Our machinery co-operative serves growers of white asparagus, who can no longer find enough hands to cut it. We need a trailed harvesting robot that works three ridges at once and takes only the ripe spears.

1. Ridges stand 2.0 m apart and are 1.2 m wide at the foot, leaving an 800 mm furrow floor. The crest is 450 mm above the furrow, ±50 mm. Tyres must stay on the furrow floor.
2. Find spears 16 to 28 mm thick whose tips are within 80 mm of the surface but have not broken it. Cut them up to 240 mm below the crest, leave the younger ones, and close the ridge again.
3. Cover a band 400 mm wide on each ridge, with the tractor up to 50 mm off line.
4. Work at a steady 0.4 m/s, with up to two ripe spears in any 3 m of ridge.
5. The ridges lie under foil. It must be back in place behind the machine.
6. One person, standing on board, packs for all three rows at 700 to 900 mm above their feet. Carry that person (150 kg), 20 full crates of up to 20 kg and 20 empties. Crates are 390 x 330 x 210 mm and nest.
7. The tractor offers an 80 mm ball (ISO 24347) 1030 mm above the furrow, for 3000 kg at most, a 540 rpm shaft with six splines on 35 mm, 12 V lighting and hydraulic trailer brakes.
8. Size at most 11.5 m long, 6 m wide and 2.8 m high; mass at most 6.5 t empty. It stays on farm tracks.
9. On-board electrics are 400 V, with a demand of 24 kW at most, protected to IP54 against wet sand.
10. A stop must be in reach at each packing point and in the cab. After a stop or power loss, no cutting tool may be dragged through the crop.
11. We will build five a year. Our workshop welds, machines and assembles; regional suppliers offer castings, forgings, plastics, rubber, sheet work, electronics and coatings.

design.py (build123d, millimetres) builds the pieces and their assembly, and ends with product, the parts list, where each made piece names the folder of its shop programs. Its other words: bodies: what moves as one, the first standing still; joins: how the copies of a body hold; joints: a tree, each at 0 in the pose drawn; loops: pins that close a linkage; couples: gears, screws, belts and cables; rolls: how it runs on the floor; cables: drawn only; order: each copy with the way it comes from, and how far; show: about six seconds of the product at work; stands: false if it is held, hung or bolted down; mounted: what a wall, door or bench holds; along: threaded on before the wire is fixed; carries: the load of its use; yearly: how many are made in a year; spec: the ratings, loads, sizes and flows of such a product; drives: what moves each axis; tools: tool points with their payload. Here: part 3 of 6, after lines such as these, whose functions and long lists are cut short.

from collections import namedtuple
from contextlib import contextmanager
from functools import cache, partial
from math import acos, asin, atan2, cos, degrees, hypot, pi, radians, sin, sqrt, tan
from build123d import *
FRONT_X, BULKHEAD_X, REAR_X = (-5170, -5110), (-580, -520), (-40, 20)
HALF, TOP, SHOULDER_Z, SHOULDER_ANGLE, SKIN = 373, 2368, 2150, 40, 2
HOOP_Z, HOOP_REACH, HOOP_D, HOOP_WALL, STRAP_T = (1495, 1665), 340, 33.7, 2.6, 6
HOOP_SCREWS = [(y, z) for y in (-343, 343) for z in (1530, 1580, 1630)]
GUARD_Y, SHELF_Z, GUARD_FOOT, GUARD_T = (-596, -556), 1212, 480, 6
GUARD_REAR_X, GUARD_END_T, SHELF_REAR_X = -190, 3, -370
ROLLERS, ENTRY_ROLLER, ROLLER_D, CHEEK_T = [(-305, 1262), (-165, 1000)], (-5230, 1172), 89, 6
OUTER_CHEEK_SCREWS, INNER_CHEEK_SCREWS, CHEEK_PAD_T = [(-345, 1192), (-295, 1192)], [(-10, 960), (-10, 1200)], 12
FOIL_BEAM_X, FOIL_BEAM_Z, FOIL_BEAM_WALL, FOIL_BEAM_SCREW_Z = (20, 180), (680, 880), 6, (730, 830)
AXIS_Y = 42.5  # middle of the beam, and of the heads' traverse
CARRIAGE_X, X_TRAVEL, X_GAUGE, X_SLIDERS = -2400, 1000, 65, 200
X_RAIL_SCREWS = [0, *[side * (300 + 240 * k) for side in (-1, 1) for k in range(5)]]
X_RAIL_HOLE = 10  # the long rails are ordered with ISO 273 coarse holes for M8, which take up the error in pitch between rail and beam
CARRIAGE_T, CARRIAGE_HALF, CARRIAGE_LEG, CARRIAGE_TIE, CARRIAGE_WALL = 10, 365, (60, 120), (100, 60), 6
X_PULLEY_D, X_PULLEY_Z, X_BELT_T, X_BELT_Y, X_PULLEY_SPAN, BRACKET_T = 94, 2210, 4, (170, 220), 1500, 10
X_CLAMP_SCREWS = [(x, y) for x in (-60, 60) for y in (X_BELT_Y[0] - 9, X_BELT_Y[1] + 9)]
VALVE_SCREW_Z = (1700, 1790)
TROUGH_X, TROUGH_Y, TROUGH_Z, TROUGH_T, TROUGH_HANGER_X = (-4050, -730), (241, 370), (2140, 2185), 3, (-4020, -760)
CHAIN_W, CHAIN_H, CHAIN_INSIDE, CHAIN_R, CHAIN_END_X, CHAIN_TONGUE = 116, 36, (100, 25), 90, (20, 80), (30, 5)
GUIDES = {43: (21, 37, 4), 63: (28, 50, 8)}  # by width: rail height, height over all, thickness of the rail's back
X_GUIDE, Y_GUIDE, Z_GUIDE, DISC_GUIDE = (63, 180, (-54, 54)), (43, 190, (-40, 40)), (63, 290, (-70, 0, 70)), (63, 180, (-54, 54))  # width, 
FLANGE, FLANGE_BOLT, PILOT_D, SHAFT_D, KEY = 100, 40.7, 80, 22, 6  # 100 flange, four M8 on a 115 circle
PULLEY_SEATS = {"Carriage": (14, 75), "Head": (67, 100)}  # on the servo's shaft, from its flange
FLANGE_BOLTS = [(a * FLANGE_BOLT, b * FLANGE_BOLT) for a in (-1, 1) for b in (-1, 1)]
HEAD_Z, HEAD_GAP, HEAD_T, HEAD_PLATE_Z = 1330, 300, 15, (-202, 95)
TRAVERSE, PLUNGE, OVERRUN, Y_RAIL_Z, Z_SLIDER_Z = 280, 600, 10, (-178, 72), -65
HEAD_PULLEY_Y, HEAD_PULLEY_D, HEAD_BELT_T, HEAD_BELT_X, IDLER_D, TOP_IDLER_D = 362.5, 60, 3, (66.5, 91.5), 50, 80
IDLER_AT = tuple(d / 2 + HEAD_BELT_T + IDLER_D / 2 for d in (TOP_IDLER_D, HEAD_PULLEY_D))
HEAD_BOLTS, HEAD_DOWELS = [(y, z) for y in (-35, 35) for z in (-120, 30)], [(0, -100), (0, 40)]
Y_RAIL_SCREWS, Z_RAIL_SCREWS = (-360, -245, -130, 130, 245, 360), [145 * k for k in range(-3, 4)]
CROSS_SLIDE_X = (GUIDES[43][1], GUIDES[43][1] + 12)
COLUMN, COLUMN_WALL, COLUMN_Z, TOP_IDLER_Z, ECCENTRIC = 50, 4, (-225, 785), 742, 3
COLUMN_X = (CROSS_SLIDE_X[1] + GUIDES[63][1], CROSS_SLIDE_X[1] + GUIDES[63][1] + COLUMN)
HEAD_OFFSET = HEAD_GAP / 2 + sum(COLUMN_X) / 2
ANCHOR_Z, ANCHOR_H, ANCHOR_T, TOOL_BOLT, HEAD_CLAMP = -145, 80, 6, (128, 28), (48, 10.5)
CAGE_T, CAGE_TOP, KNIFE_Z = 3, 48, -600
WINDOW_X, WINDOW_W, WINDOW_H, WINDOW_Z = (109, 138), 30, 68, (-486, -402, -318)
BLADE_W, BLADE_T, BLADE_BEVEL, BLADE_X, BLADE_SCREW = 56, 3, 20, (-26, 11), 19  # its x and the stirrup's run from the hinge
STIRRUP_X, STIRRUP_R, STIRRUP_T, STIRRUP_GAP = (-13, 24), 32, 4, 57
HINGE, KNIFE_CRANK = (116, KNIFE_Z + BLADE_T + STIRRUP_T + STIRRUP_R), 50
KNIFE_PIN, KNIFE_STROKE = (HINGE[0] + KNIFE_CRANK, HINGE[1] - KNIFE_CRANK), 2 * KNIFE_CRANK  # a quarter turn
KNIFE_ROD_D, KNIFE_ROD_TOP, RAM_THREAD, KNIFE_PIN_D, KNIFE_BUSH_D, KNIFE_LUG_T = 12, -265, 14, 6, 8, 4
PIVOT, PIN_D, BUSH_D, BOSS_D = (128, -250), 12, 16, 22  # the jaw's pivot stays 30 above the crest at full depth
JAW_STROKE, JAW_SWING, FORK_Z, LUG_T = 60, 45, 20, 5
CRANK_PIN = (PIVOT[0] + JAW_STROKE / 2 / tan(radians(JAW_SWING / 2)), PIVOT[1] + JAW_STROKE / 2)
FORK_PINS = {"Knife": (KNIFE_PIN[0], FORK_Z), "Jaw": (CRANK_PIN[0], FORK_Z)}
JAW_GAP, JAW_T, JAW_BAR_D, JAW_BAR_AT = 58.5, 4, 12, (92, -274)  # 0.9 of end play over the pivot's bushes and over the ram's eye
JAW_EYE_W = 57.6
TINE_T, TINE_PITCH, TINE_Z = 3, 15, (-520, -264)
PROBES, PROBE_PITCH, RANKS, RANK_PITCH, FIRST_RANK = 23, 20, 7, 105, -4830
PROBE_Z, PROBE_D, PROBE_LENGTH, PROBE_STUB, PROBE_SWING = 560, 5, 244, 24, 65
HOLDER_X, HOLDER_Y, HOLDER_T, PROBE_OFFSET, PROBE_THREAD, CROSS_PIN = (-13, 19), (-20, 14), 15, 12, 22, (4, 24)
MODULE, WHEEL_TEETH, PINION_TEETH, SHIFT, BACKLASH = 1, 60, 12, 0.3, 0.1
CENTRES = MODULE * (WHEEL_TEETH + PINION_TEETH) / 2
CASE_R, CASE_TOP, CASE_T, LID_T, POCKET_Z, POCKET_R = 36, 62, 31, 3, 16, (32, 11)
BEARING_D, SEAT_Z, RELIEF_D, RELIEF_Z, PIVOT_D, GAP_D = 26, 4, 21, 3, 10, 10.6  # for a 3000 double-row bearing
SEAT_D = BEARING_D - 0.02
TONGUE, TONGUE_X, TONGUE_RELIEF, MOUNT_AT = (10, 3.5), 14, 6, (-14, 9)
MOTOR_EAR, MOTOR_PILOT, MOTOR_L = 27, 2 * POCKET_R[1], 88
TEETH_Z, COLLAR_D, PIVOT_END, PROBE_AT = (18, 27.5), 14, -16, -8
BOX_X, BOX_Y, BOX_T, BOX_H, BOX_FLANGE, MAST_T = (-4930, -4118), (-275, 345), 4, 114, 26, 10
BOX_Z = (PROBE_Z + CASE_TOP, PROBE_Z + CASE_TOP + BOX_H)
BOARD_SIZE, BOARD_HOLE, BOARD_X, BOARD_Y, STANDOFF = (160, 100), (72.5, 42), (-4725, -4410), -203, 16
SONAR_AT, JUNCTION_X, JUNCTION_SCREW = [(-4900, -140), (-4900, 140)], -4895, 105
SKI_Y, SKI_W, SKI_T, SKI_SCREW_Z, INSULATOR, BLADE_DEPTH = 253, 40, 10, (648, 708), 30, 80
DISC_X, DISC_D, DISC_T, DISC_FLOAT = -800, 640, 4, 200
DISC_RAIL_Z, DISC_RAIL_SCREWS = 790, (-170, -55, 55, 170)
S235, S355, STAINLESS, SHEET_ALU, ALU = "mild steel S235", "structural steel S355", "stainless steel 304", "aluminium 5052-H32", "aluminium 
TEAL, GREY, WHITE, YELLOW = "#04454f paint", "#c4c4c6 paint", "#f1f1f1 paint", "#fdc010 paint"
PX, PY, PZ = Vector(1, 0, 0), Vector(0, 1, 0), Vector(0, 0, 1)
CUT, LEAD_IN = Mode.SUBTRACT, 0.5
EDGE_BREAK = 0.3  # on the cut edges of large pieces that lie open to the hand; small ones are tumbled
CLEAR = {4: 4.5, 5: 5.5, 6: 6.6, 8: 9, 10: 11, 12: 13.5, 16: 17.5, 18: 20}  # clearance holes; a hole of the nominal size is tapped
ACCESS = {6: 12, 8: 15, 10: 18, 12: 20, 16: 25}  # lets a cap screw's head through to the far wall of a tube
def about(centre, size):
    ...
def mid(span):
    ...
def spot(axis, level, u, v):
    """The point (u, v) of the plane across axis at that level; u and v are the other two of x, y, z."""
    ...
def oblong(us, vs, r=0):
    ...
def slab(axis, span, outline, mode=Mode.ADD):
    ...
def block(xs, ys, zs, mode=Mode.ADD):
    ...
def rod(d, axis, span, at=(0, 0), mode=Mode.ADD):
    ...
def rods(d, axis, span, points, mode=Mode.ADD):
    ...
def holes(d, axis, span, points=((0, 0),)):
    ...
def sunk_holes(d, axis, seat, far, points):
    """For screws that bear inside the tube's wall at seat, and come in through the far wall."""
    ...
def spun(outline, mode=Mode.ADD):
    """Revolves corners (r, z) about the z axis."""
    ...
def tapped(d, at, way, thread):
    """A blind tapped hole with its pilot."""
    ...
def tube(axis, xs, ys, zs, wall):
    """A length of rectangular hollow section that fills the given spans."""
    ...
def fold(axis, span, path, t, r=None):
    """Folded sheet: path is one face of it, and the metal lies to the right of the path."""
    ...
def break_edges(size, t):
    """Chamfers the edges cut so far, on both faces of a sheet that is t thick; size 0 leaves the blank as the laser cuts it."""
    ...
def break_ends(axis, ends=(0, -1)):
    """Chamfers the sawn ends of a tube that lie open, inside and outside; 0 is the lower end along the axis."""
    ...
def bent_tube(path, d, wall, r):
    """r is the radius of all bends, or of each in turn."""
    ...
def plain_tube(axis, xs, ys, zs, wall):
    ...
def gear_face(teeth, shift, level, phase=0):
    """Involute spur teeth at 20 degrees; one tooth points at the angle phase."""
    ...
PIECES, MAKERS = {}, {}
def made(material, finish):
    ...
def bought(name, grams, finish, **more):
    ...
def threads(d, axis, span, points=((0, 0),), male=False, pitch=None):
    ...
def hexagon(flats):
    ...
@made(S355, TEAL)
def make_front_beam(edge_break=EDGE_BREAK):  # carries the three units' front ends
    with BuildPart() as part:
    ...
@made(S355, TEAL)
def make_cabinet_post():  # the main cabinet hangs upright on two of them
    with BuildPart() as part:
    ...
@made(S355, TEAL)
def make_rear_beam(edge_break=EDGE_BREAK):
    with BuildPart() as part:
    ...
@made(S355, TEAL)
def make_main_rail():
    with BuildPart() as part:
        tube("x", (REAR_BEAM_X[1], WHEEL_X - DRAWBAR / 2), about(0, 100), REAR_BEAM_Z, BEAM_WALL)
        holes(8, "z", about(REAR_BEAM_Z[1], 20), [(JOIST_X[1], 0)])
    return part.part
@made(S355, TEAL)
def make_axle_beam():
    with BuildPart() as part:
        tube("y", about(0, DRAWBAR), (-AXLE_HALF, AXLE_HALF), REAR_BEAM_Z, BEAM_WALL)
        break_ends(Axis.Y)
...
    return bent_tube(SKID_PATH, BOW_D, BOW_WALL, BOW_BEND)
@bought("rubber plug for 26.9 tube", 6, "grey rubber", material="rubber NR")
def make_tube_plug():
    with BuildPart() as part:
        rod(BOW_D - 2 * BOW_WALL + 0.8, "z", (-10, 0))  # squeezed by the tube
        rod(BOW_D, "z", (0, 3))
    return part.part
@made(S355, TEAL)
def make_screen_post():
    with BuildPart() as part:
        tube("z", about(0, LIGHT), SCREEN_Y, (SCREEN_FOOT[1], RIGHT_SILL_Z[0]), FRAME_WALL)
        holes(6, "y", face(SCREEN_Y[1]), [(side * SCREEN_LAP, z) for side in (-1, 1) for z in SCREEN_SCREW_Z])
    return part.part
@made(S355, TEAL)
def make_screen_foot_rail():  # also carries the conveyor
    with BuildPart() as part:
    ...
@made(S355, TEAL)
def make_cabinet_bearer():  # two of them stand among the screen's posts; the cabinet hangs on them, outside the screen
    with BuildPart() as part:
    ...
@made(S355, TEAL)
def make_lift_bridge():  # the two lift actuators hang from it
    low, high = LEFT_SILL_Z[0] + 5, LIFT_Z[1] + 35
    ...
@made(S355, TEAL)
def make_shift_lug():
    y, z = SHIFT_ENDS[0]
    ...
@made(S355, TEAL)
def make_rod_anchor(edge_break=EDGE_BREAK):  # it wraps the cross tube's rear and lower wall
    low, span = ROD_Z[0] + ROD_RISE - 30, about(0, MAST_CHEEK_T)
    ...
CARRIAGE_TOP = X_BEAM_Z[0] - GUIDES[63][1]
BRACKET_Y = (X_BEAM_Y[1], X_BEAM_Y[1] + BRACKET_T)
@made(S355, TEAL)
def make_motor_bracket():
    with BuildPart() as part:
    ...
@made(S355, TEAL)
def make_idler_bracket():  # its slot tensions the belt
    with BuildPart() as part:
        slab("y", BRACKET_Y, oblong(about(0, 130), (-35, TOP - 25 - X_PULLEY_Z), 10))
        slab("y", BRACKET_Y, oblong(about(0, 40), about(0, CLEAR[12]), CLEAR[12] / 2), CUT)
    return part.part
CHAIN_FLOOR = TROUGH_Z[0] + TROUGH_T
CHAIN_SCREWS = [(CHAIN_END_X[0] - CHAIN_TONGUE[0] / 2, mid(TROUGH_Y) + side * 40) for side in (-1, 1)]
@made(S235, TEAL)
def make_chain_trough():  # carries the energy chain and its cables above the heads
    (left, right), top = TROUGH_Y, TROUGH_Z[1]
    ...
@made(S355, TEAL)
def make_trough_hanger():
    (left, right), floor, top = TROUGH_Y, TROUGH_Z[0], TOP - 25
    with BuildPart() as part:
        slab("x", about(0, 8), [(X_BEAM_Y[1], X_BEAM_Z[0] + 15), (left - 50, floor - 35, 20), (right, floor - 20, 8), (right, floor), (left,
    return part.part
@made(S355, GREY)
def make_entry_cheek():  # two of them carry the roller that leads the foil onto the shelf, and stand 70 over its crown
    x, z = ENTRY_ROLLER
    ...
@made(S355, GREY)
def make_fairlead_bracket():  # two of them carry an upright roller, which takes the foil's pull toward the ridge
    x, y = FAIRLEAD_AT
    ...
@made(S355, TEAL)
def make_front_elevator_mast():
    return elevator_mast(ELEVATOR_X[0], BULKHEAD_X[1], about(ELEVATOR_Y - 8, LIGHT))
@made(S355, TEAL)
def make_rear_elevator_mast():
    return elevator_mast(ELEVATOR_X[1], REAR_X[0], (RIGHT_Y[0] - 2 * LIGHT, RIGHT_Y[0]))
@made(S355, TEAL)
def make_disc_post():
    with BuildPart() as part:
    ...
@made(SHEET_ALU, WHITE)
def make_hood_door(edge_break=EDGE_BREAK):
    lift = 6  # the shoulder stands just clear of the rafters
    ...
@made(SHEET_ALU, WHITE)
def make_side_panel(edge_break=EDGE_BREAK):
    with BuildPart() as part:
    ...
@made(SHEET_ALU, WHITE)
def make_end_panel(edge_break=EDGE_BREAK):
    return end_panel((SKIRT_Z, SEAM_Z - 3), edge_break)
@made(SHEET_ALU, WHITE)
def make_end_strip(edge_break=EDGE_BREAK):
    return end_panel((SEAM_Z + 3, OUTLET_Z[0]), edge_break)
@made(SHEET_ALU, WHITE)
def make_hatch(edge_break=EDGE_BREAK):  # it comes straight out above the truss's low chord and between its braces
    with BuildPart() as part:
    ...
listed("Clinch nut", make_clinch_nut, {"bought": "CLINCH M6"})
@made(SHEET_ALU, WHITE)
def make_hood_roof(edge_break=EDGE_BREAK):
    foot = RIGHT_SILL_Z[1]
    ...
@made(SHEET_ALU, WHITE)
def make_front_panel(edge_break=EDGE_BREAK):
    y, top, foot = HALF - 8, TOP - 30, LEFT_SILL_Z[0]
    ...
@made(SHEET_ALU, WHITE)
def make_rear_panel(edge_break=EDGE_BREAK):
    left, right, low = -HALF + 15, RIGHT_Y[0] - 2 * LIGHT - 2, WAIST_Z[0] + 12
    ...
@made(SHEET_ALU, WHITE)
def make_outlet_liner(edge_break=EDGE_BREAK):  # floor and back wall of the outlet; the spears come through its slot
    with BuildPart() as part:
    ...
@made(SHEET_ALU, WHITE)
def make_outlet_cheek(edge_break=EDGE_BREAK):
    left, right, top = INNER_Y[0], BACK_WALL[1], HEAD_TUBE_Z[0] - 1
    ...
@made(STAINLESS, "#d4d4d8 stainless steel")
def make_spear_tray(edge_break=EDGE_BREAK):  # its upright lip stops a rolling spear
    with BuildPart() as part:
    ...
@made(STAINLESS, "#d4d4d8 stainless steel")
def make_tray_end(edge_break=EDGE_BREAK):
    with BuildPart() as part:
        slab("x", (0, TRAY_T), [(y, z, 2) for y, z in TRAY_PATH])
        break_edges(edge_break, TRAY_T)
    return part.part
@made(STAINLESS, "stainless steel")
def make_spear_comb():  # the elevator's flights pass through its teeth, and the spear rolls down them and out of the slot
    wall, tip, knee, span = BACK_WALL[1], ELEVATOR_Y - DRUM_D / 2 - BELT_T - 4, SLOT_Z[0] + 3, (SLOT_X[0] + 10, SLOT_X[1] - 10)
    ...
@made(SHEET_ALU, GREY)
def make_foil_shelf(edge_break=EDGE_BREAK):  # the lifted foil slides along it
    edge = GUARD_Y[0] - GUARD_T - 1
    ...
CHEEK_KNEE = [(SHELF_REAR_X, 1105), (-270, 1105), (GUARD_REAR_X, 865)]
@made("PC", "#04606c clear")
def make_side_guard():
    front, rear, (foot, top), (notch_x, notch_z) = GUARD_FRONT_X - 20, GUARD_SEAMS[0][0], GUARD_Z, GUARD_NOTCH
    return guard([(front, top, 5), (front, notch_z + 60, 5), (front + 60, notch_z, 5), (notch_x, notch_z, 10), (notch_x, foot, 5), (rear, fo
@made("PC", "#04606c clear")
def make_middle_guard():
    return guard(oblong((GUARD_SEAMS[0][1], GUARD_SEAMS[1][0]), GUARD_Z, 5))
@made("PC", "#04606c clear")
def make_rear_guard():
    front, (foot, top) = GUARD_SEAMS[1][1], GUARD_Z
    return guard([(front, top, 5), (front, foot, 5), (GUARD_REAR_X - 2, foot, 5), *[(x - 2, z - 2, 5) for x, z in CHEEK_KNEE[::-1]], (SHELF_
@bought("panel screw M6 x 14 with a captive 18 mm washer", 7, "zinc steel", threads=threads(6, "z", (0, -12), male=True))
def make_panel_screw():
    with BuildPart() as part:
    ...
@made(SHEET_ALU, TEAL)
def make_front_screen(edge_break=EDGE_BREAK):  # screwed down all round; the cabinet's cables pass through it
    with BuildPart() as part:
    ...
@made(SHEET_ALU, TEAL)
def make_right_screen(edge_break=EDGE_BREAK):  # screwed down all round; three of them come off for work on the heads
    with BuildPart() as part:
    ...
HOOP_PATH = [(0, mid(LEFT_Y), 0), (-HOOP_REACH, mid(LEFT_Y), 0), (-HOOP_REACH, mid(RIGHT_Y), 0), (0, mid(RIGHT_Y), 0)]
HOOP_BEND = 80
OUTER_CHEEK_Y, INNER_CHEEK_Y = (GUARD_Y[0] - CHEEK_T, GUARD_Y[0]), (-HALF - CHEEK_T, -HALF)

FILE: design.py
ROLLER_L = INNER_CHEEK_Y[0] - OUTER_CHEEK_Y[1]
ENTRY_CHEEK_Y = (GUARD_Y[0], GUARD_Y[0] + CHEEK_T + ROLLER_L)


@made(STAINLESS, "stainless steel")
def make_foil_hoop():
    return bent_tube(HOOP_PATH, HOOP_D, HOOP_WALL, HOOP_BEND)


@made(STAINLESS, "stainless steel")
def make_hoop_strap():
    with BuildPart() as part:
        slab("x", (0, STRAP_T), oblong(about(0, 46), (HOOP_Z[0] - 24, HOOP_Z[1] + 24), 8))
        holes(CLEAR[6], "x", (0, STRAP_T), [(0, z) for y, z in HOOP_SCREWS if y > 0])
    return part.part


@made(S235, GREY)
def make_outer_roller_cheek(edge_break=EDGE_BREAK):
    with BuildPart() as part:
        slab("y", OUTER_CHEEK_Y, [*[(x + 2, z + 2, 5) for x, z in CHEEK_KNEE], (-100, 890, 10), (-115, 1060, 40), (-250, 1300, 20), (SHELF_REAR_X + 2, 1270, 20)])
        break_edges(edge_break, CHEEK_T)
        holes(CLEAR[6], "y", OUTER_CHEEK_Y, OUTER_CHEEK_SCREWS)
        holes(CLEAR[8], "y", OUTER_CHEEK_Y, ROLLERS)
    return part.part


@made(S235, GREY)
def make_cheek_pad():
    span = (OUTER_CHEEK_Y[0] - CHEEK_PAD_T, OUTER_CHEEK_Y[0])
    with BuildPart() as part:
        slab("y", span, oblong((SHELF_REAR_X + 6, CHEEK_KNEE[1][0]), (1120, 1220), 6))
        holes(CLEAR[6], "y", span, OUTER_CHEEK_SCREWS)
    return part.part


ROLLER_LINE = spot("y", 0, *ROLLERS[1]) - spot("y", 0, *ROLLERS[0])


@made(S235, GREY)
def make_foil_chute():  # between the two rear rollers, so that slack foil can't wrap round them
    with BuildPart() as part:
        slab("z", (27, 30), oblong((55, ROLLER_LINE.length - 55), (OUTER_CHEEK_Y[1] + 2, INNER_CHEEK_Y[0])))
    return part.part


@made(S235, GREY)
def make_inner_roller_cheek(edge_break=EDGE_BREAK):
    with BuildPart() as part:
        slab("y", INNER_CHEEK_Y, [(-355, 1320, 15), (-355, 1220, 15), (-210, 930, 15), (REAR_X[1] - 8, 930, 5), (REAR_X[1] - 8, 1225, 5), (-250, 1320, 30)])
        break_edges(edge_break, CHEEK_T)
        holes(CLEAR[6], "y", INNER_CHEEK_Y, INNER_CHEEK_SCREWS)
        holes(CLEAR[8], "y", INNER_CHEEK_Y, ROLLERS)
    return part.part


@bought("conveyor roller 89 mm, plastic shell on sealed bearings, axle tapped M8", 900, "#c4c4c6 plastic", threads=threads(8, "y", (0, 22)) + threads(8, "y", (ROLLER_L, ROLLER_L - 22)))
def make_foil_roller():
    with BuildPart() as part:
        rod(17, "y", (0, ROLLER_L))
        rod(ROLLER_D, "y", (4, ROLLER_L - 4))
        holes(8, "y", (0, 22))
        holes(8, "y", (ROLLER_L - 22, ROLLER_L))
    return part.part


FOIL_BEAM_Y = (-HALF, HALF)


@made(S355, GREY)
def make_foil_beam():  # holds the foil down behind the unit
    with BuildPart() as part:
        tube("y", FOIL_BEAM_X, FOIL_BEAM_Y, FOIL_BEAM_Z, FOIL_BEAM_WALL)
        break_ends(Axis.Y)
        holes(6, "x", face(FOIL_BEAM_X[0]), FOIL_BEAM_SCREWS)
    return part.part


@made(S355, GREY)
def make_foil_beam_cap():
    with BuildPart() as part:
        slab("y", about(0, 3), oblong((FOIL_BEAM_X[0] + 2, FOIL_BEAM_X[1] - 2), (FOIL_BEAM_Z[0] + 2, FOIL_BEAM_Z[1] - 2), 4))
        slab("y", about(0, 3), oblong(about(mid(FOIL_BEAM_X), 14), (FOIL_BEAM_Z[0], FOIL_BEAM_Z[0] + 90), 6), CUT)  # drain
    return part.part


@made(S355, GREY)
def make_foil_beam_lug():  # the beam is lifted by two of them
    top = FOIL_BEAM_Z[1] + 45
    with BuildPart() as part:
        slab("y", about(0, 15), [(-35, FOIL_BEAM_Z[1]), (35, FOIL_BEAM_Z[1]), (35, top, 12), (-35, top, 12)])
        holes(16.5, "y", about(0, 15), [(0, top - 23)])
    return part.part


# ======== Roller guides and servos, bought ========
# A rail has only the holes that are used, and belts and pulleys have no teeth
# While a knife is in the soil, carriage and traverse yield at 400 N. That is 410 N m at the head: the plunge slider bears 510 in pitch and 1100 in roll,
# the two traverse sliders 550 and 620. A carriage slider bears 6 kN; the hardest plunge asks 4.4 kN of it.

SERVO_THREADS = threads(8, "z", (0, -20), FLANGE_BOLTS)
SERVO_SOCKET = (FLANGE / 2 + 22, 60)  # from the axis, and from the far end
SLIDER_THREAD = 18


def guide_rail(guide, travel, screws, hole=CLEAR[8]):
    """A C-rail along x with a rubber-faced stop in each end; it is screwed down on z = 0."""
    width, slider, _ = guide
    height, _, back = GUIDES[width]
    room = about(0, travel + slider)
    with BuildPart() as part:
        block((room[0] - 10, room[1] + 10), about(0, width), (0, height))
        block(room, about(0, width - 6), (back, height - 2), CUT)
        block(room, about(0, width - 12), (back, height), CUT)
        holes(hole, "z", (0, back), [(x, 0) for x in screws])
    return part.part


def guide_slider(guide):
    width, length, screws = guide
    height, over_all, back = GUIDES[width]
    with BuildPart() as part:
        block(about(0, length), about(0, width - 6.1), (back + 5.6, height - 2.05))
        block(about(0, length), about(0, width - 12.4), (height - 2.05, over_all))
        holes(8, "z", (over_all - SLIDER_THREAD, over_all), [(x, 0) for x in screws])
    return part.part


def guide_name(guide, travel):
    width, slider, _ = guide
    return f"self-aligning roller guide size {width}, {travel + slider + 20} long, slider {slider}, sealed rollers with wipers and end buffers"


def slider_threads(guide):
    over_all = GUIDES[guide[0]][1]
    return threads(8, "z", (over_all, over_all - SLIDER_THREAD), [(x, 0) for x in guide[2]])


def rail_threads(guide, screws):
    return threads(8, "z", (0, GUIDES[guide[0]][2]), [(x, 0) for x in screws])


X_RUN, Y_RUN, Z_RUN = 2 * (X_TRAVEL + X_SLIDERS + OVERRUN), 2 * TRAVERSE + OVERRUN, PLUNGE + 2 * OVERRUN


@bought(guide_name(X_GUIDE, X_RUN), 15700, "steel")
def make_carriage_rail():  # one rail of the pair guides and the other floats, as on any welded beam
    return guide_rail(X_GUIDE, X_RUN, X_RAIL_SCREWS, X_RAIL_HOLE)


@bought(guide_name(X_GUIDE, X_RUN), 1700, "steel", threads=slider_threads(X_GUIDE))
def make_carriage_slider():
    return guide_slider(X_GUIDE)


@bought(guide_name(Y_GUIDE, Y_RUN), 2000, "steel")
def make_traverse_rail():
    return guide_rail(Y_GUIDE, Y_RUN, Y_RAIL_SCREWS)


@bought(guide_name(Y_GUIDE, Y_RUN), 840, "steel", threads=slider_threads(Y_GUIDE))
def make_traverse_slider():  # five rollers
    return guide_slider(Y_GUIDE)


@bought(guide_name(Z_GUIDE, Z_RUN), 5600, "steel", threads=rail_threads(Z_GUIDE, Z_RAIL_SCREWS))
def make_plunge_rail():
    return guide_rail(Z_GUIDE, Z_RUN, Z_RAIL_SCREWS, 8)


@bought(guide_name(Z_GUIDE, Z_RUN), 2700, "steel", threads=slider_threads(Z_GUIDE))
def make_plunge_slider():  # five rollers
    return guide_slider(Z_GUIDE)

@bought(guide_name(DISC_GUIDE, DISC_FLOAT), 2400, "steel", threads=rail_threads(DISC_GUIDE, DISC_RAIL_SCREWS))
def make_disc_rail():
    return guide_rail(DISC_GUIDE, DISC_FLOAT, DISC_RAIL_SCREWS, 8)


@bought(guide_name(DISC_GUIDE, DISC_FLOAT), 1700, "steel", threads=slider_threads(DISC_GUIDE))
def make_disc_slider():  # bears 125 N m in roll; the disc's motor gives 100 at most
    return guide_slider(DISC_GUIDE)


def servo_case(length, nose):
    """Planetary gear, motor, brake and encoder behind the flange at z = 0."""
    square = about(0, FLANGE)
    with BuildPart() as part:
        rod(PILOT_D, "z", (0, 3))
        rod(50, "z", (3, nose))  # holds the output bearing
        slab("z", (-22, 0), oblong(square, square, 8))
        rod(90, "z", (-100, -22))
        slab("z", (40 - length, -100), oblong(square, square, 16))
        rod(80, "z", (-length, 40 - length))
        rod(24, "y", (FLANGE / 2, SERVO_SOCKET[0]), (0, SERVO_SOCKET[1] - length))  # M23 socket for power, brake and encoder
        holes(8, "z", (-20, 0), FLANGE_BOLTS)
        holes(SHAFT_D + 0.1, "z", (-60, nose))
    return part.part


def servo_shaft(kind):
    hub, end = PULLEY_SEATS[kind]
    with BuildPart() as part:
        rod(SHAFT_D, "z", (-59.9, end))
        block(about(0, KEY), (0, SHAFT_D / 2 + 2.5), (max(hub + 3, end - 45), end - 5))
        holes(8, "z", (end - 22, end))
    return part.part


def shaft_thread(kind):
    end = PULLEY_SEATS[kind][1]
    return threads(8, "z", (end, end - 22))


# The carriage's spring brake holds 940 N, twice what the hardest stop on the road asks. It closes last, once the knives are out of the soil.
CARRIAGE_SERVO = "servo motor 400 V 2.5 kW 5.5 N m with spring-applied 9 N m holding brake, absolute encoder and 5:1 planetary gearbox"
HEAD_SERVO = "servo motor 400 V 1.5 kW 4.8 N m with brake, absolute encoder and 3:1 planetary gearbox"
CARRIAGE_SERVO_L, HEAD_SERVO_L = 370, 290


@bought(CARRIAGE_SERVO, 11600, "#26282b paint", threads=SERVO_THREADS)
def make_carriage_servo():
    return servo_case(CARRIAGE_SERVO_L, BRACKET_T)


@bought(CARRIAGE_SERVO, 500, "steel", threads=shaft_thread("Carriage"))
def make_carriage_servo_shaft():
    return servo_shaft("Carriage")


@bought(HEAD_SERVO, 8500, "#26282b paint", threads=SERVO_THREADS)
def make_head_servo():
    return servo_case(HEAD_SERVO_L, HEAD_T + 30)


@bought(HEAD_SERVO, 500, "steel", threads=shaft_thread("Head"))
def make_head_servo_shaft():
    return servo_shaft("Head")


PULLEY_WEB = 4


def flanged(d, belt, rim=4):
    """Half the outline of a flanged pulley whose belt fills the span."""
    r, (z0, z1) = d / 2, belt
    return [(r + rim, z0 - 3), (r + rim, z0 - 0.5), (r, z0 - 0.5), (r, z1 + 0.5), (r + rim, z1 + 0.5), (r + rim, z1 + 3)]


def keyed_pulley(kind, d, belt, rim):
    hub, end = PULLEY_SEATS[kind]
    with BuildPart() as part:
        spun([(0, hub), (18, hub), (18, belt[0] - 3), *flanged(d, belt, rim), (0, belt[1] + 3)])
        holes(SHAFT_D, "z", (hub, end))
        block(about(0, KEY), (0, SHAFT_D / 2 + 2.8), (hub, end), CUT)
        holes(CLEAR[8], "z", (hub, end + PULLEY_WEB))
        holes(16, "z", (end + PULLEY_WEB, end + 25))
    return part.part


X_BELT_SPAN = tuple(y - BRACKET_Y[0] for y in X_BELT_Y)
IDLER_PULLEY = "timing belt idler 30 AT10 x 50 on two sealed ball bearings, axle tapped M12"


@bought("timing pulley 30 AT10 x 50, bore 22 with keyway", 1100, "aluminium")
def make_carriage_pulley():
    return keyed_pulley("Carriage", X_PULLEY_D, X_BELT_SPAN, 4)


@bought("timing pulley 40 AT5 x 25, bore 22 with keyway", 300, "aluminium")
def make_head_pulley():
    return keyed_pulley("Head", HEAD_PULLEY_D, tuple(x + HEAD_T for x in HEAD_BELT_X), 2)


@bought(IDLER_PULLEY, 400, "steel", threads=threads(12, "z", (BRACKET_T, BRACKET_T + 26)))
def make_idler_axle():
    top = X_BELT_SPAN[1] + 3
    with BuildPart() as part:
        spun([(6, BRACKET_T), (20, BRACKET_T), (20, X_BELT_SPAN[0] - 3.1), (12.5, X_BELT_SPAN[0] - 3.1), (12.5, top + 0.1), (16, top + 0.1), (16, top + 3), (0, top + 3), (0, BRACKET_T + 26), (6, BRACKET_T + 26)])
    return part.part


@bought(IDLER_PULLEY, 1100, "aluminium")
def make_idler_pulley():
    with BuildPart() as part:
        spun([(12.55, X_BELT_SPAN[0] - 3), *flanged(X_PULLEY_D, X_BELT_SPAN), (12.55, X_BELT_SPAN[1] + 3)])
    return part.part


def belt_loop(axis, span, us, vs, t):
    """A closed belt whose inside fills the spans us and vs."""
    r = min(us[1] - us[0], vs[1] - vs[0]) / 2
    slab(axis, span, oblong((us[0] - t, us[1] + t), (vs[0] - t, vs[1] + t), r + t))
    slab(axis, span, oblong(us, vs, r), CUT)


@bought("timing belt AT10 x 50, polyurethane with steel cord", 1900, "black rubber", material="TPU")
def make_carriage_belt():  # open-ended, with both ends in the clamp; drawn closed
    with BuildPart() as part:
        belt_loop("y", X_BELT_Y, about(0, 2 * X_PULLEY_SPAN + X_PULLEY_D), about(0, X_PULLEY_D), X_BELT_T)
    return part.part


CARRIAGE_Z = (CARRIAGE_TOP - CARRIAGE_T, CARRIAGE_TOP)
CLAMP_Z, CLAMP_L = (CARRIAGE_TOP, CHAIN_FLOOR + 2 * CHAIN_R - CARRIAGE_T), 160
CHAIN_ARM_Z = (CLAMP_Z[1], CLAMP_Z[1] + CARRIAGE_T)
ENERGY_CHAIN = "energy chain 100 x 25 inside, radius 90, 1500 long, with dividers and end links with strain relief"


@bought("toothed belt clamp AT10 x 50 on its riser block", 2600, "aluminium")
def make_carriage_clamp():  # its teeth face up, into the belt's upper run
    run = X_PULLEY_Z + X_PULLEY_D / 2
    with BuildPart() as part:
        block(about(0, CLAMP_L), (X_BELT_Y[0] - 18, X_BELT_Y[1] + 18), CLAMP_Z)
        block(about(0, CLAMP_L), (X_BELT_Y[0] - 0.5, X_BELT_Y[1] + 0.5), (run, run + X_BELT_T), CUT)
        holes(CLEAR[8], "z", CLAMP_Z, X_CLAMP_SCREWS)
    return part.part


@made(ALU, "anodised aluminium")
def make_chain_arm():  # tows the energy chain's moving end
    with BuildPart() as part:
        slab("z", CHAIN_ARM_Z, oblong(about(0, CLAMP_L), (X_BELT_Y[0] - 20, mid(TROUGH_Y) + CHAIN_W / 2), 8))
        holes(CLEAR[8], "z", CHAIN_ARM_Z, X_CLAMP_SCREWS)
        holes(5, "z", CHAIN_ARM_Z, CHAIN_SCREWS)
    return part.part


@bought(ENERGY_CHAIN, 90, "black plastic", material="PA6-GF30")
def make_chain_end():  # the links between the two ends are drawn as two lines
    (width, height), (tongue, t) = CHAIN_INSIDE, CHAIN_TONGUE
    with BuildPart() as part:
        slab("x", CHAIN_END_X, oblong(about(mid(TROUGH_Y), CHAIN_W), (0, CHAIN_H), 4))
        block(CHAIN_END_X, about(mid(TROUGH_Y), width), about(CHAIN_H / 2, height), CUT)
        block((CHAIN_END_X[0] - tongue, CHAIN_END_X[0]), about(mid(TROUGH_Y), width), (0, t))
        holes(CLEAR[5], "z", (0, t), CHAIN_SCREWS)
    return part.part


# ======== Carriage: welded steel portal ========

SLIDER_SCREWS = [(a * X_SLIDERS + x, AXIS_Y + b * X_GAUGE) for a in (-1, 1) for b in (-1, 1) for x in X_GUIDE[2]]
LEG_X = (-HEAD_T - CARRIAGE_LEG[0], -HEAD_T)  # from the head plate's face


@made(S355, TEAL)
def make_carriage_plate():
    left, right = AXIS_Y - X_GAUGE - 25, AXIS_Y + X_GAUGE + 25
    with BuildPart() as part:
        slab("z", CARRIAGE_Z, [(-CARRIAGE_HALF, left, 10), (CARRIAGE_HALF, left, 10), (CARRIAGE_HALF, right, 10), (150, right, 30), (85, X_BELT_Y[1] + 19, 8),
                               (-85, X_BELT_Y[1] + 19, 8), (-150, right, 30), (-CARRIAGE_HALF, right, 10)])
        holes(CLEAR[8], "z", CARRIAGE_Z, SLIDER_SCREWS)
        holes(8, "z", CARRIAGE_Z, X_CLAMP_SCREWS)
    return part.part


@made(S355, TEAL)
def make_carriage_leg():
    with BuildPart() as part:
        tube("z", LEG_X, about(0, CARRIAGE_LEG[1]), (HEAD_BOLTS[0][1] - 35, CARRIAGE_Z[0] - HEAD_Z), CARRIAGE_WALL)
        sunk_holes(8, "x", *LEG_X[::-1], HEAD_BOLTS)
        holes(8, "x", face(LEG_X[1]), HEAD_DOWELS)
        holes(6, "x", face(LEG_X[0]), [(0, z - HEAD_Z) for z in VALVE_SCREW_Z])
    return part.part


@made(S355, TEAL)
def make_carriage_tie():  # joins the legs under the plate, and takes their moments: 30 MPa at the drive's rated force
    width, height = CARRIAGE_TIE
    return plain_tube("x", about(0, 2 * (HEAD_OFFSET + HEAD_T)), about(AXIS_Y, width), (CARRIAGE_Z[0] - height, CARRIAGE_Z[0]), CARRIAGE_WALL)


VALVE_T, VALVE_X = 80, (LEG_X[0] - 20, LEG_X[0] - 60)  # the sections for the knife and for the jaw


@bought("valve block with two closed-centre 4/3 proportional sections and their reducing valves, 24 V 2 x 30 W, 100 bar, fieldbus, sockets for two cylinder sensors", 2900, "#4a4f55 paint")
def make_knife_valve():
    with BuildPart() as part:
        block((LEG_X[0] - VALVE_T, LEG_X[0]), about(0, 50), (VALVE_SCREW_Z[0] - 15 - HEAD_Z, VALVE_SCREW_Z[1] + 15 - HEAD_Z))
        rods(36, "y", (25, 85), [(x, mid(VALVE_SCREW_Z) - HEAD_Z) for x in VALVE_X])
        holes(CLEAR[6], "x", (LEG_X[0] - VALVE_T, LEG_X[0]), [(0, z - HEAD_Z) for z in VALVE_SCREW_Z])
    return part.part


# ======== Cutting head ========

SERVO_SCREWS = [(side * HEAD_PULLEY_Y + y, z) for side in (-1, 1) for y, z in FLANGE_BOLTS]
Y_RAIL_POINTS = [(y, z) for z in Y_RAIL_Z for y in Y_RAIL_SCREWS]
Y_SLIDER_SCREWS = [(y, z) for z in Y_RAIL_Z for y in Y_GUIDE[2]]
Z_SLIDER_SCREWS = [(0, Z_SLIDER_Z + z) for z in Z_GUIDE[2]]
Z_RAIL_Z = Z_SLIDER_Z + PLUNGE / 2
Z_RAIL_POINTS, IDLER_NUT = [(0, Z_RAIL_Z + z) for z in Z_RAIL_SCREWS], [(ECCENTRIC, TOP_IDLER_Z)]
IDLERS = [(a * IDLER_AT[0], b * IDLER_AT[1]) for a in (-1, 1) for b in (-1, 1)]
CAGE_X, CAGE_HALF = (COLUMN_X[1], COLUMN_X[1] + CAGE_T), COLUMN / 2 + CAGE_T
TOOL_BOLTS = [(TOOL_BOLT[0], ANCHOR_Z + side * TOOL_BOLT[1]) for side in (-1, 1)]
ANCHOR_Y = (TOP_IDLER_D / 2 + HEAD_BELT_T, TOP_IDLER_D / 2 + HEAD_BELT_T + ANCHOR_T)
CLAMP_X = about(mid(HEAD_BELT_X), HEAD_CLAMP[0])
HEAD_CLAMP_SCREWS = [(x, z) for x in (CLAMP_X[0] + 5.5, CLAMP_X[1] - 5.5) for z in (-25, 25)]  # on both sides of the belt


@made(ALU, "anodised aluminium")
def make_head_plate():
    span, end, rail_end, (low, high) = (-HEAD_T, 0), HEAD_PULLEY_Y + FLANGE / 2, (Y_RUN + Y_GUIDE[1]) / 2 + 12, HEAD_PLATE_Z
    half = [(rail_end, low, 10), (end, -FLANGE / 2 - 5, 5), (end, FLANGE / 2 + 3, 5), (rail_end, FLANGE / 2 + 14, 8), (rail_end, high, 8)]
    with BuildPart() as part:
        slab("x", span, half + [(-y, z, r) for y, z, r in half[::-1]])
        for side in (-1, 1):
            slab("x", span, oblong(about(side * 190, 190), about(mid(Y_RAIL_Z), 100), 25), CUT)
        holes(PILOT_D + 0.3, "x", span, [(-HEAD_PULLEY_Y, 0), (HEAD_PULLEY_Y, 0)])
        holes(ACCESS[8], "x", span, Z_SLIDER_SCREWS)
        holes(CLEAR[8], "x", span, SERVO_SCREWS)
        holes(8, "x", span, HEAD_BOLTS + HEAD_DOWELS + Y_RAIL_POINTS)
    return part.part


@made(ALU, "anodised aluminium")
def make_cross_slide():  # its waist clears the servos' shafts when it is on the buffers
    half = Y_GUIDE[1] / 2
    with BuildPart() as part:
        slab("x", CROSS_SLIDE_X, oblong((-half, half), HEAD_PLATE_Z, 12))
        for side in (-1, 1):
            slab("x", CROSS_SLIDE_X, oblong(about(side * half, 80), about(0, 44), 20), CUT)
        holes(CLEAR[8], "x", CROSS_SLIDE_X, Y_SLIDER_SCREWS + Z_SLIDER_SCREWS)
        holes(8, "x", CROSS_SLIDE_X, IDLERS)
    return part.part


@made(ALU, "anodised aluminium")
def make_column():
    with BuildPart() as part:
        tube("z", COLUMN_X, about(0, COLUMN), COLUMN_Z, COLUMN_WALL)
        sunk_holes(8, "x", *COLUMN_X, Z_RAIL_POINTS)
        holes(CLEAR[8], "x", COLUMN_X, IDLER_NUT)
        holes(20, "x", face(COLUMN_X[1]), IDLER_NUT)  # for the socket spanner
        holes(CLEAR[8], "y", about(0, COLUMN), TOOL_BOLTS)
    return part.part


@made(STAINLESS, "stainless steel")
def make_belt_anchor():  # one on each side of the column; the belt's back lies on it, and each takes the thread of the other's bolt
    x, z = TOOL_BOLT
    with BuildPart() as part:
        slab("y", ANCHOR_Y, oblong((CLAMP_X[0], COLUMN_X[1]), about(0, ANCHOR_H), 5))
        holes(CLEAR[5], "y", ANCHOR_Y, HEAD_CLAMP_SCREWS)
        holes(CLEAR[8], "y", ANCHOR_Y, [(x, z)])
        holes(8, "y", ANCHOR_Y, [(x, -z)])
    return part.part


@made(ALU, "anodised aluminium")
def make_anchor_spacer():
    span, (x, z) = (CAGE_HALF, ANCHOR_Y[0]), TOOL_BOLT
    with BuildPart() as part:
        slab("y", span, oblong((CLAMP_X[1] + 2, COLUMN_X[1] - 3), about(0, ANCHOR_H), 5))
        holes(CLEAR[8], "y", span, [(x, z), (x, -z)])
    return part.part


CLAMP_Y = (ANCHOR_Y[0] - HEAD_CLAMP[1], ANCHOR_Y[0])


@bought("toothed belt clamp AT5 x 25, four M5", 90, "aluminium", threads=threads(5, "y", CLAMP_Y[::-1], HEAD_CLAMP_SCREWS))
def make_head_clamp():  # it lies inside the belt's loop, where fourteen teeth mesh with it
    with BuildPart() as part:
        block(CLAMP_X, CLAMP_Y, about(0, 70))
        block(about(mid(HEAD_BELT_X), 25.4), (CLAMP_Y[1] - HEAD_BELT_T, CLAMP_Y[1]), about(0, 70), CUT)
        holes(5, "y", CLAMP_Y, HEAD_CLAMP_SCREWS)
    return part.part


def stud_roller(d, belt, stud, foot, offset=0):
    """The roller turns on its stud; it is drawn in one piece with it"""
    with BuildPart() as part:
        spun([(0, 0), (foot / 2, 0), (foot / 2, belt[0] - 2), (d / 2, belt[0] - 2), (d / 2, belt[1] + 2), (0, belt[1] + 2)])
        rod(8, "z", (-stud, 0), (offset, 0))
        slab("z", (belt[1] - 4, belt[1] + 2), hexagon(6), CUT)
    return part.part


@bought("belt idler 50 x 29 on sealed ball bearings, stud M8", 170, "steel", threads=threads(8, "z", (0, -12), male=True))
def make_slide_idler():
    return stud_roller(IDLER_D, tuple(x - CROSS_SLIDE_X[1] for x in HEAD_BELT_X), 12, 20)


@bought("toothed tension idler 52 AT5 x 29 on sealed ball bearings, eccentric stud M8", 380, "aluminium", threads=threads(8, "z", (0, -16), [(ECCENTRIC, 0)], male=True))
def make_column_idler():  # turning it on its stud takes up 12 mm of belt
    return stud_roller(TOP_IDLER_D, tuple(COLUMN_X[0] - x for x in HEAD_BELT_X[::-1]), 16, 40, ECCENTRIC)


# The cage has three walls with windows, and a bore of 50 x 50. The blade hangs in a stirrup at its foot. For the plunge it stands upright under
# the back wall and goes in edge first: the tool shows the soil 1600 mm2, or 500 to 900 N in moist sand. A quarter turn then cuts the spear
# and shuts the cage. A shake sheds the sand through the windows. The jaw's three forked tines are the cage's fourth side; when it swings,
# their rear legs rake the cage empty and the spear slides down their front legs onto the conveyor. Both cylinders stay above the soil.

PIN_HOLE, JAW_W, BLADE_TOP = PIN_D + 0.1, JAW_GAP + 2 * JAW_T, KNIFE_Z + BLADE_T
BLADE_SCREWS = [(HINGE[0], side * BLADE_SCREW) for side in (-1, 1)]
HINGE_THREAD, HINGE_SHOULDER = (8, 1), STIRRUP_GAP / 2 + STIRRUP_T + 0.2 - CAGE_HALF


@made(STAINLESS, "stainless steel")
def make_cage():
    (front, back), half, wide, (x, z) = COLUMN_X, COLUMN / 2, about(0, 2 * COLUMN), HINGE
    foot, wall_end = z - 22, z + STIRRUP_X[1] + 4
    with BuildPart() as part:
        fold("z", (foot, CAGE_TOP), [(front + 1, -half), (back, -half), (back, half), (front + 1, half)], CAGE_T)
        slab("y", wide, [(back + 10, wall_end), (x + 27, wall_end, 2), (x + 27, z - 5, 8), (x + 10, foot), (back + 10, foot)], CUT)  # the stirrup swings round here
        for level in WINDOW_Z:
            slab("y", wide, oblong(WINDOW_X, about(level, WINDOW_H), 8), CUT)
            slab("x", CAGE_X, oblong(about(0, WINDOW_W), about(level, WINDOW_H), 8), CUT)
        holes(BOSS_D + 0.2, "y", wide, [PIVOT])
        holes(CLEAR[8], "y", wide, TOOL_BOLTS)
        holes(HINGE_THREAD[0], "y", wide, [HINGE])
    return part.part

PIECES["Cage"]["threads"] = [t for side in (-1, 1) for t in threads(HINGE_THREAD[0], "y", (side * CAGE_HALF, side * COLUMN / 2), [HINGE], pitch=HINGE_THREAD[1])]


@made(STAINLESS, "stainless steel")
def make_pivot_boss():
    with BuildPart() as part:
        rod(BOSS_D, "y", about(0, 2 * CAGE_HALF))
        holes(BUSH_D, "y", about(0, 2 * CAGE_HALF))
    return part.part


@bought("flanged bronze bush 12 x 16 x 12 with wiper lip", 10, "bronze")
def make_pivot_bush():
    with BuildPart() as part:
        spun([(PIN_D / 2 + 0.02, -12), (BUSH_D / 2 + 0.015, -12), (BUSH_D / 2 + 0.015, 0), (BOSS_D / 2, 0), (BOSS_D / 2, 0.8), (PIN_D / 2 + 0.02, 0.8)])
    return part.part


@made(STAINLESS, "stainless steel")
def make_cylinder_lug():  # one is lapped on each side wall of the cage, which takes both cylinders' thrust in its own plane
    front, back, tip, low, high = COLUMN_X[0] + 6, COLUMN_X[1] - CAGE_T, CRANK_PIN[0] + 14, FORK_Z - 45, FORK_Z + 20
    with BuildPart() as part:
        slab("y", about(0, LUG_T), [(front, low, 5), (back, low, 10), (tip, FORK_Z - 12, 12), (tip, high, 12), (front, high, 5)])
        holes(PIN_HOLE, "y", about(0, LUG_T), FORK_PINS.values())
    return part.part


@made(STAINLESS, "stainless steel")
def make_jaw_cheek():  # its rear arm is the crank
    (x, z), (u, v), (a, b) = PIVOT, CRANK_PIN, JAW_BAR_AT
    with BuildPart() as part:
        slab("y", about(0, JAW_T), [(a - 13, b + 1, 9), (a - 3, b - 13, 9), (x + 10, z - 16, 30), (u + 17, v - 7, 12), (u + 7, v + 17, 12), (x - 8, z + 13, 20)])
        holes(PIN_HOLE, "y", about(0, JAW_T), [PIVOT, CRANK_PIN])
    return part.part


@made(STAINLESS, "stainless steel")
def make_jaw_bar():  # joins the cheeks and carries the tines
    with BuildPart() as part:
        rod(JAW_BAR_D, "y", about(0, JAW_GAP))
    return part.part


@made(STAINLESS, "stainless steel")
def make_jaw_tine():
    (x, z), (tip, top), back = JAW_BAR_AT, TINE_Z, COLUMN_X[1] - 1
    with BuildPart() as part:
        slab("y", about(0, TINE_T), [(back, top, 3), (x - 10, top, 10), (x - 10, z - 20), (x - 3, tip, 2), (x + 3, tip, 2), (x + 3, z - 14, 4), (x + 18, top - 12, 4),
                                     (back - 12, top - 12, 4), (back - 5, tip + 20, 2), (back, tip + 20, 2)])
        holes(JAW_BAR_D + 0.2, "y", about(0, TINE_T), [JAW_BAR_AT])
    return part.part


@made(STAINLESS, "stainless steel")
def make_blade_seat():  # the stirrup
    (x, z), (front, rear), half, wide = HINGE, STIRRUP_X, STIRRUP_GAP / 2, about(0, 2 * COLUMN)
    floor, top = z - STIRRUP_R, z - front
    with BuildPart() as part:
        fold("x", (x + front, x + rear), [(-half, top), (-half, floor), (half, floor), (half, top)], STIRRUP_T)
        slab("y", wide, [(x + front, BLADE_TOP), (x + rear, BLADE_TOP), (x + rear, floor + 10, 10), (x + 9, top, 12), (x + front, top, 12)], Mode.INTERSECT)
        holes(BUSH_D, "y", wide, [HINGE])
        holes(5, "z", (BLADE_TOP, floor), BLADE_SCREWS)
    return part.part


@made(STAINLESS, "stainless steel")
def make_knife_lug():  # two of them are the stirrup's crank, and back the blade
    (u, v), heel, toe = KNIFE_PIN, HINGE[0] + BLADE_X[1], HINGE[0] + STIRRUP_X[1]
    with BuildPart() as part:
        slab("y", about(0, KNIFE_LUG_T), [(heel, BLADE_TOP), (heel, BLADE_TOP - 8, 3), (u - 8, v - 8, 8), (u + 8, v - 8, 7), (u + 8, v + 8, 7), (toe, BLADE_TOP)])
        holes(KNIFE_PIN_D, "y", about(0, KNIFE_LUG_T), [KNIFE_PIN])
    return part.part


@made("stainless steel 420", "stainless steel")
def make_blade():  # hardened to 52 HRC; its edge is at x = 0, and its flat face lies on the stirrup
    with BuildPart() as part:
        slab("z", (0, BLADE_T), oblong((0, BLADE_X[1] - BLADE_X[0]), about(0, BLADE_W)))
        slab("y", about(0, BLADE_W), [(0, 0), (BLADE_T / tan(radians(BLADE_BEVEL)), BLADE_T), (0, BLADE_T)], CUT)
        holes(CLEAR[5], "z", (0, BLADE_T), [(-BLADE_X[0], y) for _, y in BLADE_SCREWS])
    return part.part


@made(STAINLESS, "stainless steel")
def make_knife_rod():  # screwed onto the ram, which so stays out of the soil
    x, z = KNIFE_PIN
    with BuildPart() as part:
        rod(KNIFE_ROD_D, "z", (z - 8, KNIFE_ROD_TOP), (x, 0))
        holes(KNIFE_BUSH_D, "y", about(0, 2 * KNIFE_ROD_D), [KNIFE_PIN])
        tapped(8, (x, 0, KNIFE_ROD_TOP), -PZ, RAM_THREAD + 2)
    return part.part


def plain_bush(bore, d, length):
    with BuildPart() as part:
        rod(d + 0.03, "z", (-length, 0))
        holes(bore + 0.04, "z", (-length, 0))
    return part.part


@bought("plain bronze bush 12 x 16 x 4", 3, "bronze")
def make_lug_bush():  # in the stirrup's ears; it wears in the sand, and is changed with the blade
    return plain_bush(PIN_D, BUSH_D, STIRRUP_T)


@bought("plain bronze bush 6 x 8 x 12", 2, "bronze")
def make_rod_bush():  # changed with the blade
    return plain_bush(KNIFE_PIN_D, KNIFE_BUSH_D, KNIFE_ROD_D)


@bought("hardened stainless low-head shoulder screw 12 x 4.7, M8 x 1", 11, "stainless steel",
        threads=threads(HINGE_THREAD[0], "z", (-HINGE_SHOULDER, -HINGE_SHOULDER - CAGE_T), male=True, pitch=HINGE_THREAD[1]))
def make_hinge_pin():
    r, end = HINGE_THREAD[0] / 2, -HINGE_SHOULDER - CAGE_T
    with BuildPart() as part:
        spun([(0, 3), (7, 3), (9, 1), (9, 0), (PIN_D / 2, 0), (PIN_D / 2, -HINGE_SHOULDER), (r, -HINGE_SHOULDER), (r, end), (0, end)])
        slab("z", (-1, 3), hexagon(5), CUT)
    return part.part


KNIFE_CYLINDER = "hydraulic cylinder 16/10 x 100, double-acting, with position sensor, wiper, bushed cross tube at its foot and M8 rod end"
JAW_CYLINDER = "hydraulic cylinder 16/10 x 60, double-acting, with position sensor, wiper and bushed cross tubes at both ends"
BARREL_D, RAM_D, EYE_D, PORT_Y = 24, 10, 20, 20
BARREL_END = {"Knife": KNIFE_ROD_TOP + KNIFE_STROKE + 10, "Jaw": CRANK_PIN[1] + 25}


def cylinder_ports(kind):
    """(side, z) of the two oil ports and of the sensor's socket."""
    return (1, FORK_Z - 65), (-1, BARREL_END[kind] + 15), (1, BARREL_END[kind] + 35)


def barrel(kind):
    x, z = FORK_PINS[kind]
    with BuildPart() as part:
        rod(BARREL_D, "z", (BARREL_END[kind], z - EYE_D / 2 - 2), (x, 0))
        rod(16, "z", (z - EYE_D / 2 - 2, z), (x, 0))
        rod(EYE_D, "y", about(0, 2 * CAGE_HALF - 0.4), (x, z))
        for side, level in cylinder_ports(kind):
            rod(10, "y", sorted((0, side * PORT_Y)), (x, level))
        holes(RAM_D + 0.1, "z", (BARREL_END[kind], z - 20), [(x, 0)])
        holes(PIN_D + 0.05, "y", about(0, 2 * CAGE_HALF), [(x, z)])
    return part.part


@bought(KNIFE_CYLINDER, 480, "#4a4f55 paint")
def make_knife_cylinder():
    return barrel("Knife")


@bought(KNIFE_CYLINDER, 130, "chrome", threads=threads(8, "z", (KNIFE_ROD_TOP, KNIFE_ROD_TOP - RAM_THREAD), [(KNIFE_PIN[0], 0)], male=True))
def make_knife_ram():  # drawn run out, with the knife shut
    with BuildPart() as part:
        rod(RAM_D, "z", (KNIFE_ROD_TOP, FORK_Z - 20.1 - KNIFE_STROKE), (KNIFE_PIN[0], 0))
        rod(8, "z", (KNIFE_ROD_TOP - RAM_THREAD, KNIFE_ROD_TOP), (KNIFE_PIN[0], 0))
    return part.part


@bought(JAW_CYLINDER, 540, "#4a4f55 paint")
def make_jaw_cylinder():
    return barrel("Jaw")


@bought(JAW_CYLINDER, 220, "chrome")
def make_jaw_ram():
    x, z = CRANK_PIN
    with BuildPart() as part:
        rod(EYE_D, "y", about(0, JAW_EYE_W), CRANK_PIN)
        rod(RAM_D, "z", (z, FORK_Z - 20.1), (x, 0))
        holes(PIN_D + 0.05, "y", about(0, JAW_GAP), [CRANK_PIN])
    return part.part


PIN_THREAD = (10, 16)


def shoulder_screw(length):
    r, end = PIN_THREAD[0] / 2, -length - PIN_THREAD[1]
    with BuildPart() as part:
        spun([(0, 9), (9, 9), (9, 0), (PIN_D / 2, 0), (PIN_D / 2, -length), (r, -length), (r, end), (0, end)])
        slab("z", (4, 9), hexagon(6), CUT)
    return part.part


def shoulder(length, grams):
    return bought(f"hardened stainless shoulder screw 12 x {length}, M10, shoulder length to order", grams, "stainless steel",
                  threads=threads(PIN_THREAD[0], "z", (-length, -length - PIN_THREAD[1]), male=True))


@shoulder(JAW_W, 85)
def make_pivot_pin():
    return shoulder_screw(JAW_W)


@shoulder(JAW_W, 85)
def make_crank_pin():
    return shoulder_screw(JAW_W)


FORK_W = 2 * (CAGE_HALF + LUG_T)


@shoulder(FORK_W, 85)
def make_fork_pin():
    return shoulder_screw(FORK_W)


# ======== Probe and its gear case; z is the pivot's axis, y points up ========

MOTOR_SCREWS = [(-MOTOR_EAR, CENTRES), (MOTOR_EAR, CENTRES)]
MOTOR_Z = CASE_T + LID_T
MOTOR_THREAD, MOUNT_THREAD = 11, 14  # tapped depths
PROBE_MOTOR = "brushless servo 48 V 120 W 0.25 N m 4500 rpm, IP65, with encoder, driver, back-drivable 10:1 planetary gear and 12-tooth pinion"


def case_outline(top):
    return [(-CASE_R, -CASE_R, CASE_R), (CASE_R, -CASE_R, CASE_R), (CASE_R, top, 3), (-CASE_R, top, 3)]


TONGUE_RELIEFS = [(TONGUE_X + side * (TONGUE[0] / 2 + TONGUE_RELIEF), CASE_TOP) for side in (-1, 1)]


@made(ALU, "anodised aluminium")
def make_gear_case():
    with BuildPart() as part:
        slab("z", (0, CASE_T), case_outline(CASE_TOP))
        block(about(TONGUE_X, TONGUE[0]), (CASE_TOP, CASE_TOP + TONGUE[1]), (0, CASE_T))  # clocks it in the box's floor
        holes(2 * TONGUE_RELIEF, "z", (0, CASE_T), TONGUE_RELIEFS)
        holes(2 * POCKET_R[0], "z", (POCKET_Z, CASE_T))
        holes(2 * POCKET_R[1], "z", (POCKET_Z, CASE_T), [(0, CENTRES)])  # takes the motor's pilot, and so sets the gears' centres
        spun([(0, 0), (GAP_D / 2, 0), (GAP_D / 2, RELIEF_Z), (RELIEF_D / 2, RELIEF_Z), (RELIEF_D / 2, SEAT_Z), (SEAT_D / 2, SEAT_Z),
              (SEAT_D / 2, POCKET_Z - LEAD_IN), (SEAT_D / 2 + LEAD_IN, POCKET_Z), (0, POCKET_Z)], CUT)  # labyrinth gap, relief and bearing seat
        for x, y in MOTOR_SCREWS:
            tapped(4, (x, y, CASE_T), -PZ, MOTOR_THREAD)
        tapped(6, (MOUNT_AT[0], CASE_TOP, MOUNT_AT[1]), -PY, MOUNT_THREAD)
    return part.part


@made(SHEET_ALU, "anodised aluminium")
def make_gear_lid():  # bedded on flange sealant
    span = (CASE_T, MOTOR_Z)
    with BuildPart() as part:
        slab("z", span, case_outline(CASE_TOP - 1))
        holes(MOTOR_PILOT + 0.5, "z", span, [(0, CENTRES)])
        holes(CLEAR[4], "z", span, MOTOR_SCREWS)
    return part.part


WHEEL_TIP_D = MODULE * (WHEEL_TEETH + 2 - 2 * SHIFT)
WHEEL_PHASE = 90 + 180 / WHEEL_TEETH


@made("steel C45", "zinc steel")
def make_probe_wheel():  # wheel and pivot shaft in one
    with BuildPart() as part:
        extrude(gear_face(WHEEL_TEETH, -SHIFT, TEETH_Z[0], WHEEL_PHASE), amount=TEETH_Z[1] - TEETH_Z[0], dir=PZ)
        spun([(0, PIVOT_END), (PIVOT_D / 2 - LEAD_IN, PIVOT_END), (PIVOT_D / 2, PIVOT_END + LEAD_IN), (PIVOT_D / 2, POCKET_Z), (COLLAR_D / 2, POCKET_Z), (COLLAR_D / 2, TEETH_Z[0]), (0, TEETH_Z[0])])
        holes(CROSS_PIN[0], "y", about(0, 2 * PIVOT_D), [(0, PROBE_AT)])
    return part.part


@made("phenolic laminate", "#7a4a22 plastic")
def make_probe_holder():  # pinned to the shaft; 4.5 mm of it lie between probe and steel, and the probe bears on it with 15 MPa at most
    span = about(PROBE_AT, HOLDER_T)
    with BuildPart() as part:
        block(HOLDER_X, HOLDER_Y, span)
        holes(PIVOT_D, "z", span)
        holes(CROSS_PIN[0], "y", HOLDER_Y, [(0, PROBE_AT)])
        holes(PROBE_D, "y", HOLDER_Y, [(PROBE_OFFSET, PROBE_AT)])  # its upper end is tapped
    return part.part


PIECES["Probe holder"]["threads"] = threads(PROBE_D, "y", (HOLDER_Y[1], PROBE_STUB - PROBE_THREAD), [(PROBE_OFFSET, PROBE_AT)])


@made("stainless spring steel 301", "stainless steel")
def make_probe():  # a bare electrode, screwed into its holder; the nut on its upper end locks it and takes the lead's ring terminal
    r = PROBE_D / 2
    with BuildPart() as part:
        spun([(0, 0), (r - LEAD_IN, 0), (r, LEAD_IN), (r, PROBE_LENGTH - LEAD_IN), (r - LEAD_IN, PROBE_LENGTH), (0, PROBE_LENGTH)])
    return part.part


PIECES["Probe"]["threads"] = threads(PROBE_D, "z", (0, PROBE_THREAD), male=True)


@bought("double-row ball bearing 3000-2RS C3, 10 x 26 x 12", 25, "steel")
def make_pivot_bearing():  # C3, for the tight seat that aluminium needs; both rings in one piece
    with BuildPart() as part:
        rod(BEARING_D, "z", (SEAT_Z, POCKET_Z))
        holes(PIVOT_D, "z", (SEAT_Z, POCKET_Z))
        chamfer(part.edges().filter_by(GeomType.CIRCLE), 0.3)
    return part.part


@bought(PROBE_MOTOR, 650, "#26282b paint")
def make_probe_motor():
    with BuildPart() as part:
        slab("z", (MOTOR_Z, MOTOR_Z + 4), oblong(about(0, 2 * MOTOR_EAR + 14), about(CENTRES, 42), 16))
        rod(42, "z", (MOTOR_Z + 4, MOTOR_Z + MOTOR_L), (0, CENTRES))
        rod(MOTOR_PILOT - 0.03, "z", (CASE_T - 3, MOTOR_Z), (0, CENTRES))
        holes(6.1, "z", (CASE_T - 3, MOTOR_Z + 30), [(0, CENTRES)])
        holes(CLEAR[4], "z", (MOTOR_Z, MOTOR_Z + 4), MOTOR_SCREWS)
    return part.part


@bought(PROBE_MOTOR, 17, "steel")
def make_probe_pinion():
    with BuildPart() as part:
        extrude(gear_face(PINION_TEETH, SHIFT, TEETH_Z[0] - 0.5, -90), amount=TEETH_Z[1] - TEETH_Z[0] + 0.5, dir=PZ)
        rod(6, "z", (TEETH_Z[1], MOTOR_Z + 29.9))
    return part.part


# ======== Probe box and its six links ========

PROBE_SPOTS = [(FIRST_RANK + RANK_PITCH * (3 * k % RANKS), PROBE_PITCH * (k - (PROBES - 1) / 2)) for k in range(PROBES)]  # neighbours stand three or four ranks apart
MOUNTS = [(x - MOUNT_AT[0], y - PROBE_AT + MOUNT_AT[1]) for x, y in PROBE_SPOTS]
LEADS = [(x + 48, y - PROBE_AT + MOTOR_Z + 50) for x, y in PROBE_SPOTS]
JUNCTION_SCREWS = [(JUNCTION_X, y) for y in (-JUNCTION_SCREW, JUNCTION_SCREW)]
FLOOR = (BOX_Z[0], BOX_Z[0] + BOX_T)
BOARD_SCREWS = [(x + a * BOARD_HOLE[0], BOARD_Y + b * BOARD_HOLE[1]) for x in BOARD_X for a in (-1, 1) for b in (-1, 1)]
BOX_FRONT = (BOX_X[0] - 8, BOX_X[0])
SKI_SCREWS = [(side * SKI_Y, z) for side in (-1, 1) for z in SKI_SCREW_Z]
SKI_LEADS = [(side * (SKI_Y - 50), mid(SKI_SCREW_Z)) for side in (-1, 1)]
RIM_Y, LEDGE = (BOX_Y[0] - BOX_FLANGE, BOX_Y[1] + BOX_FLANGE), 20
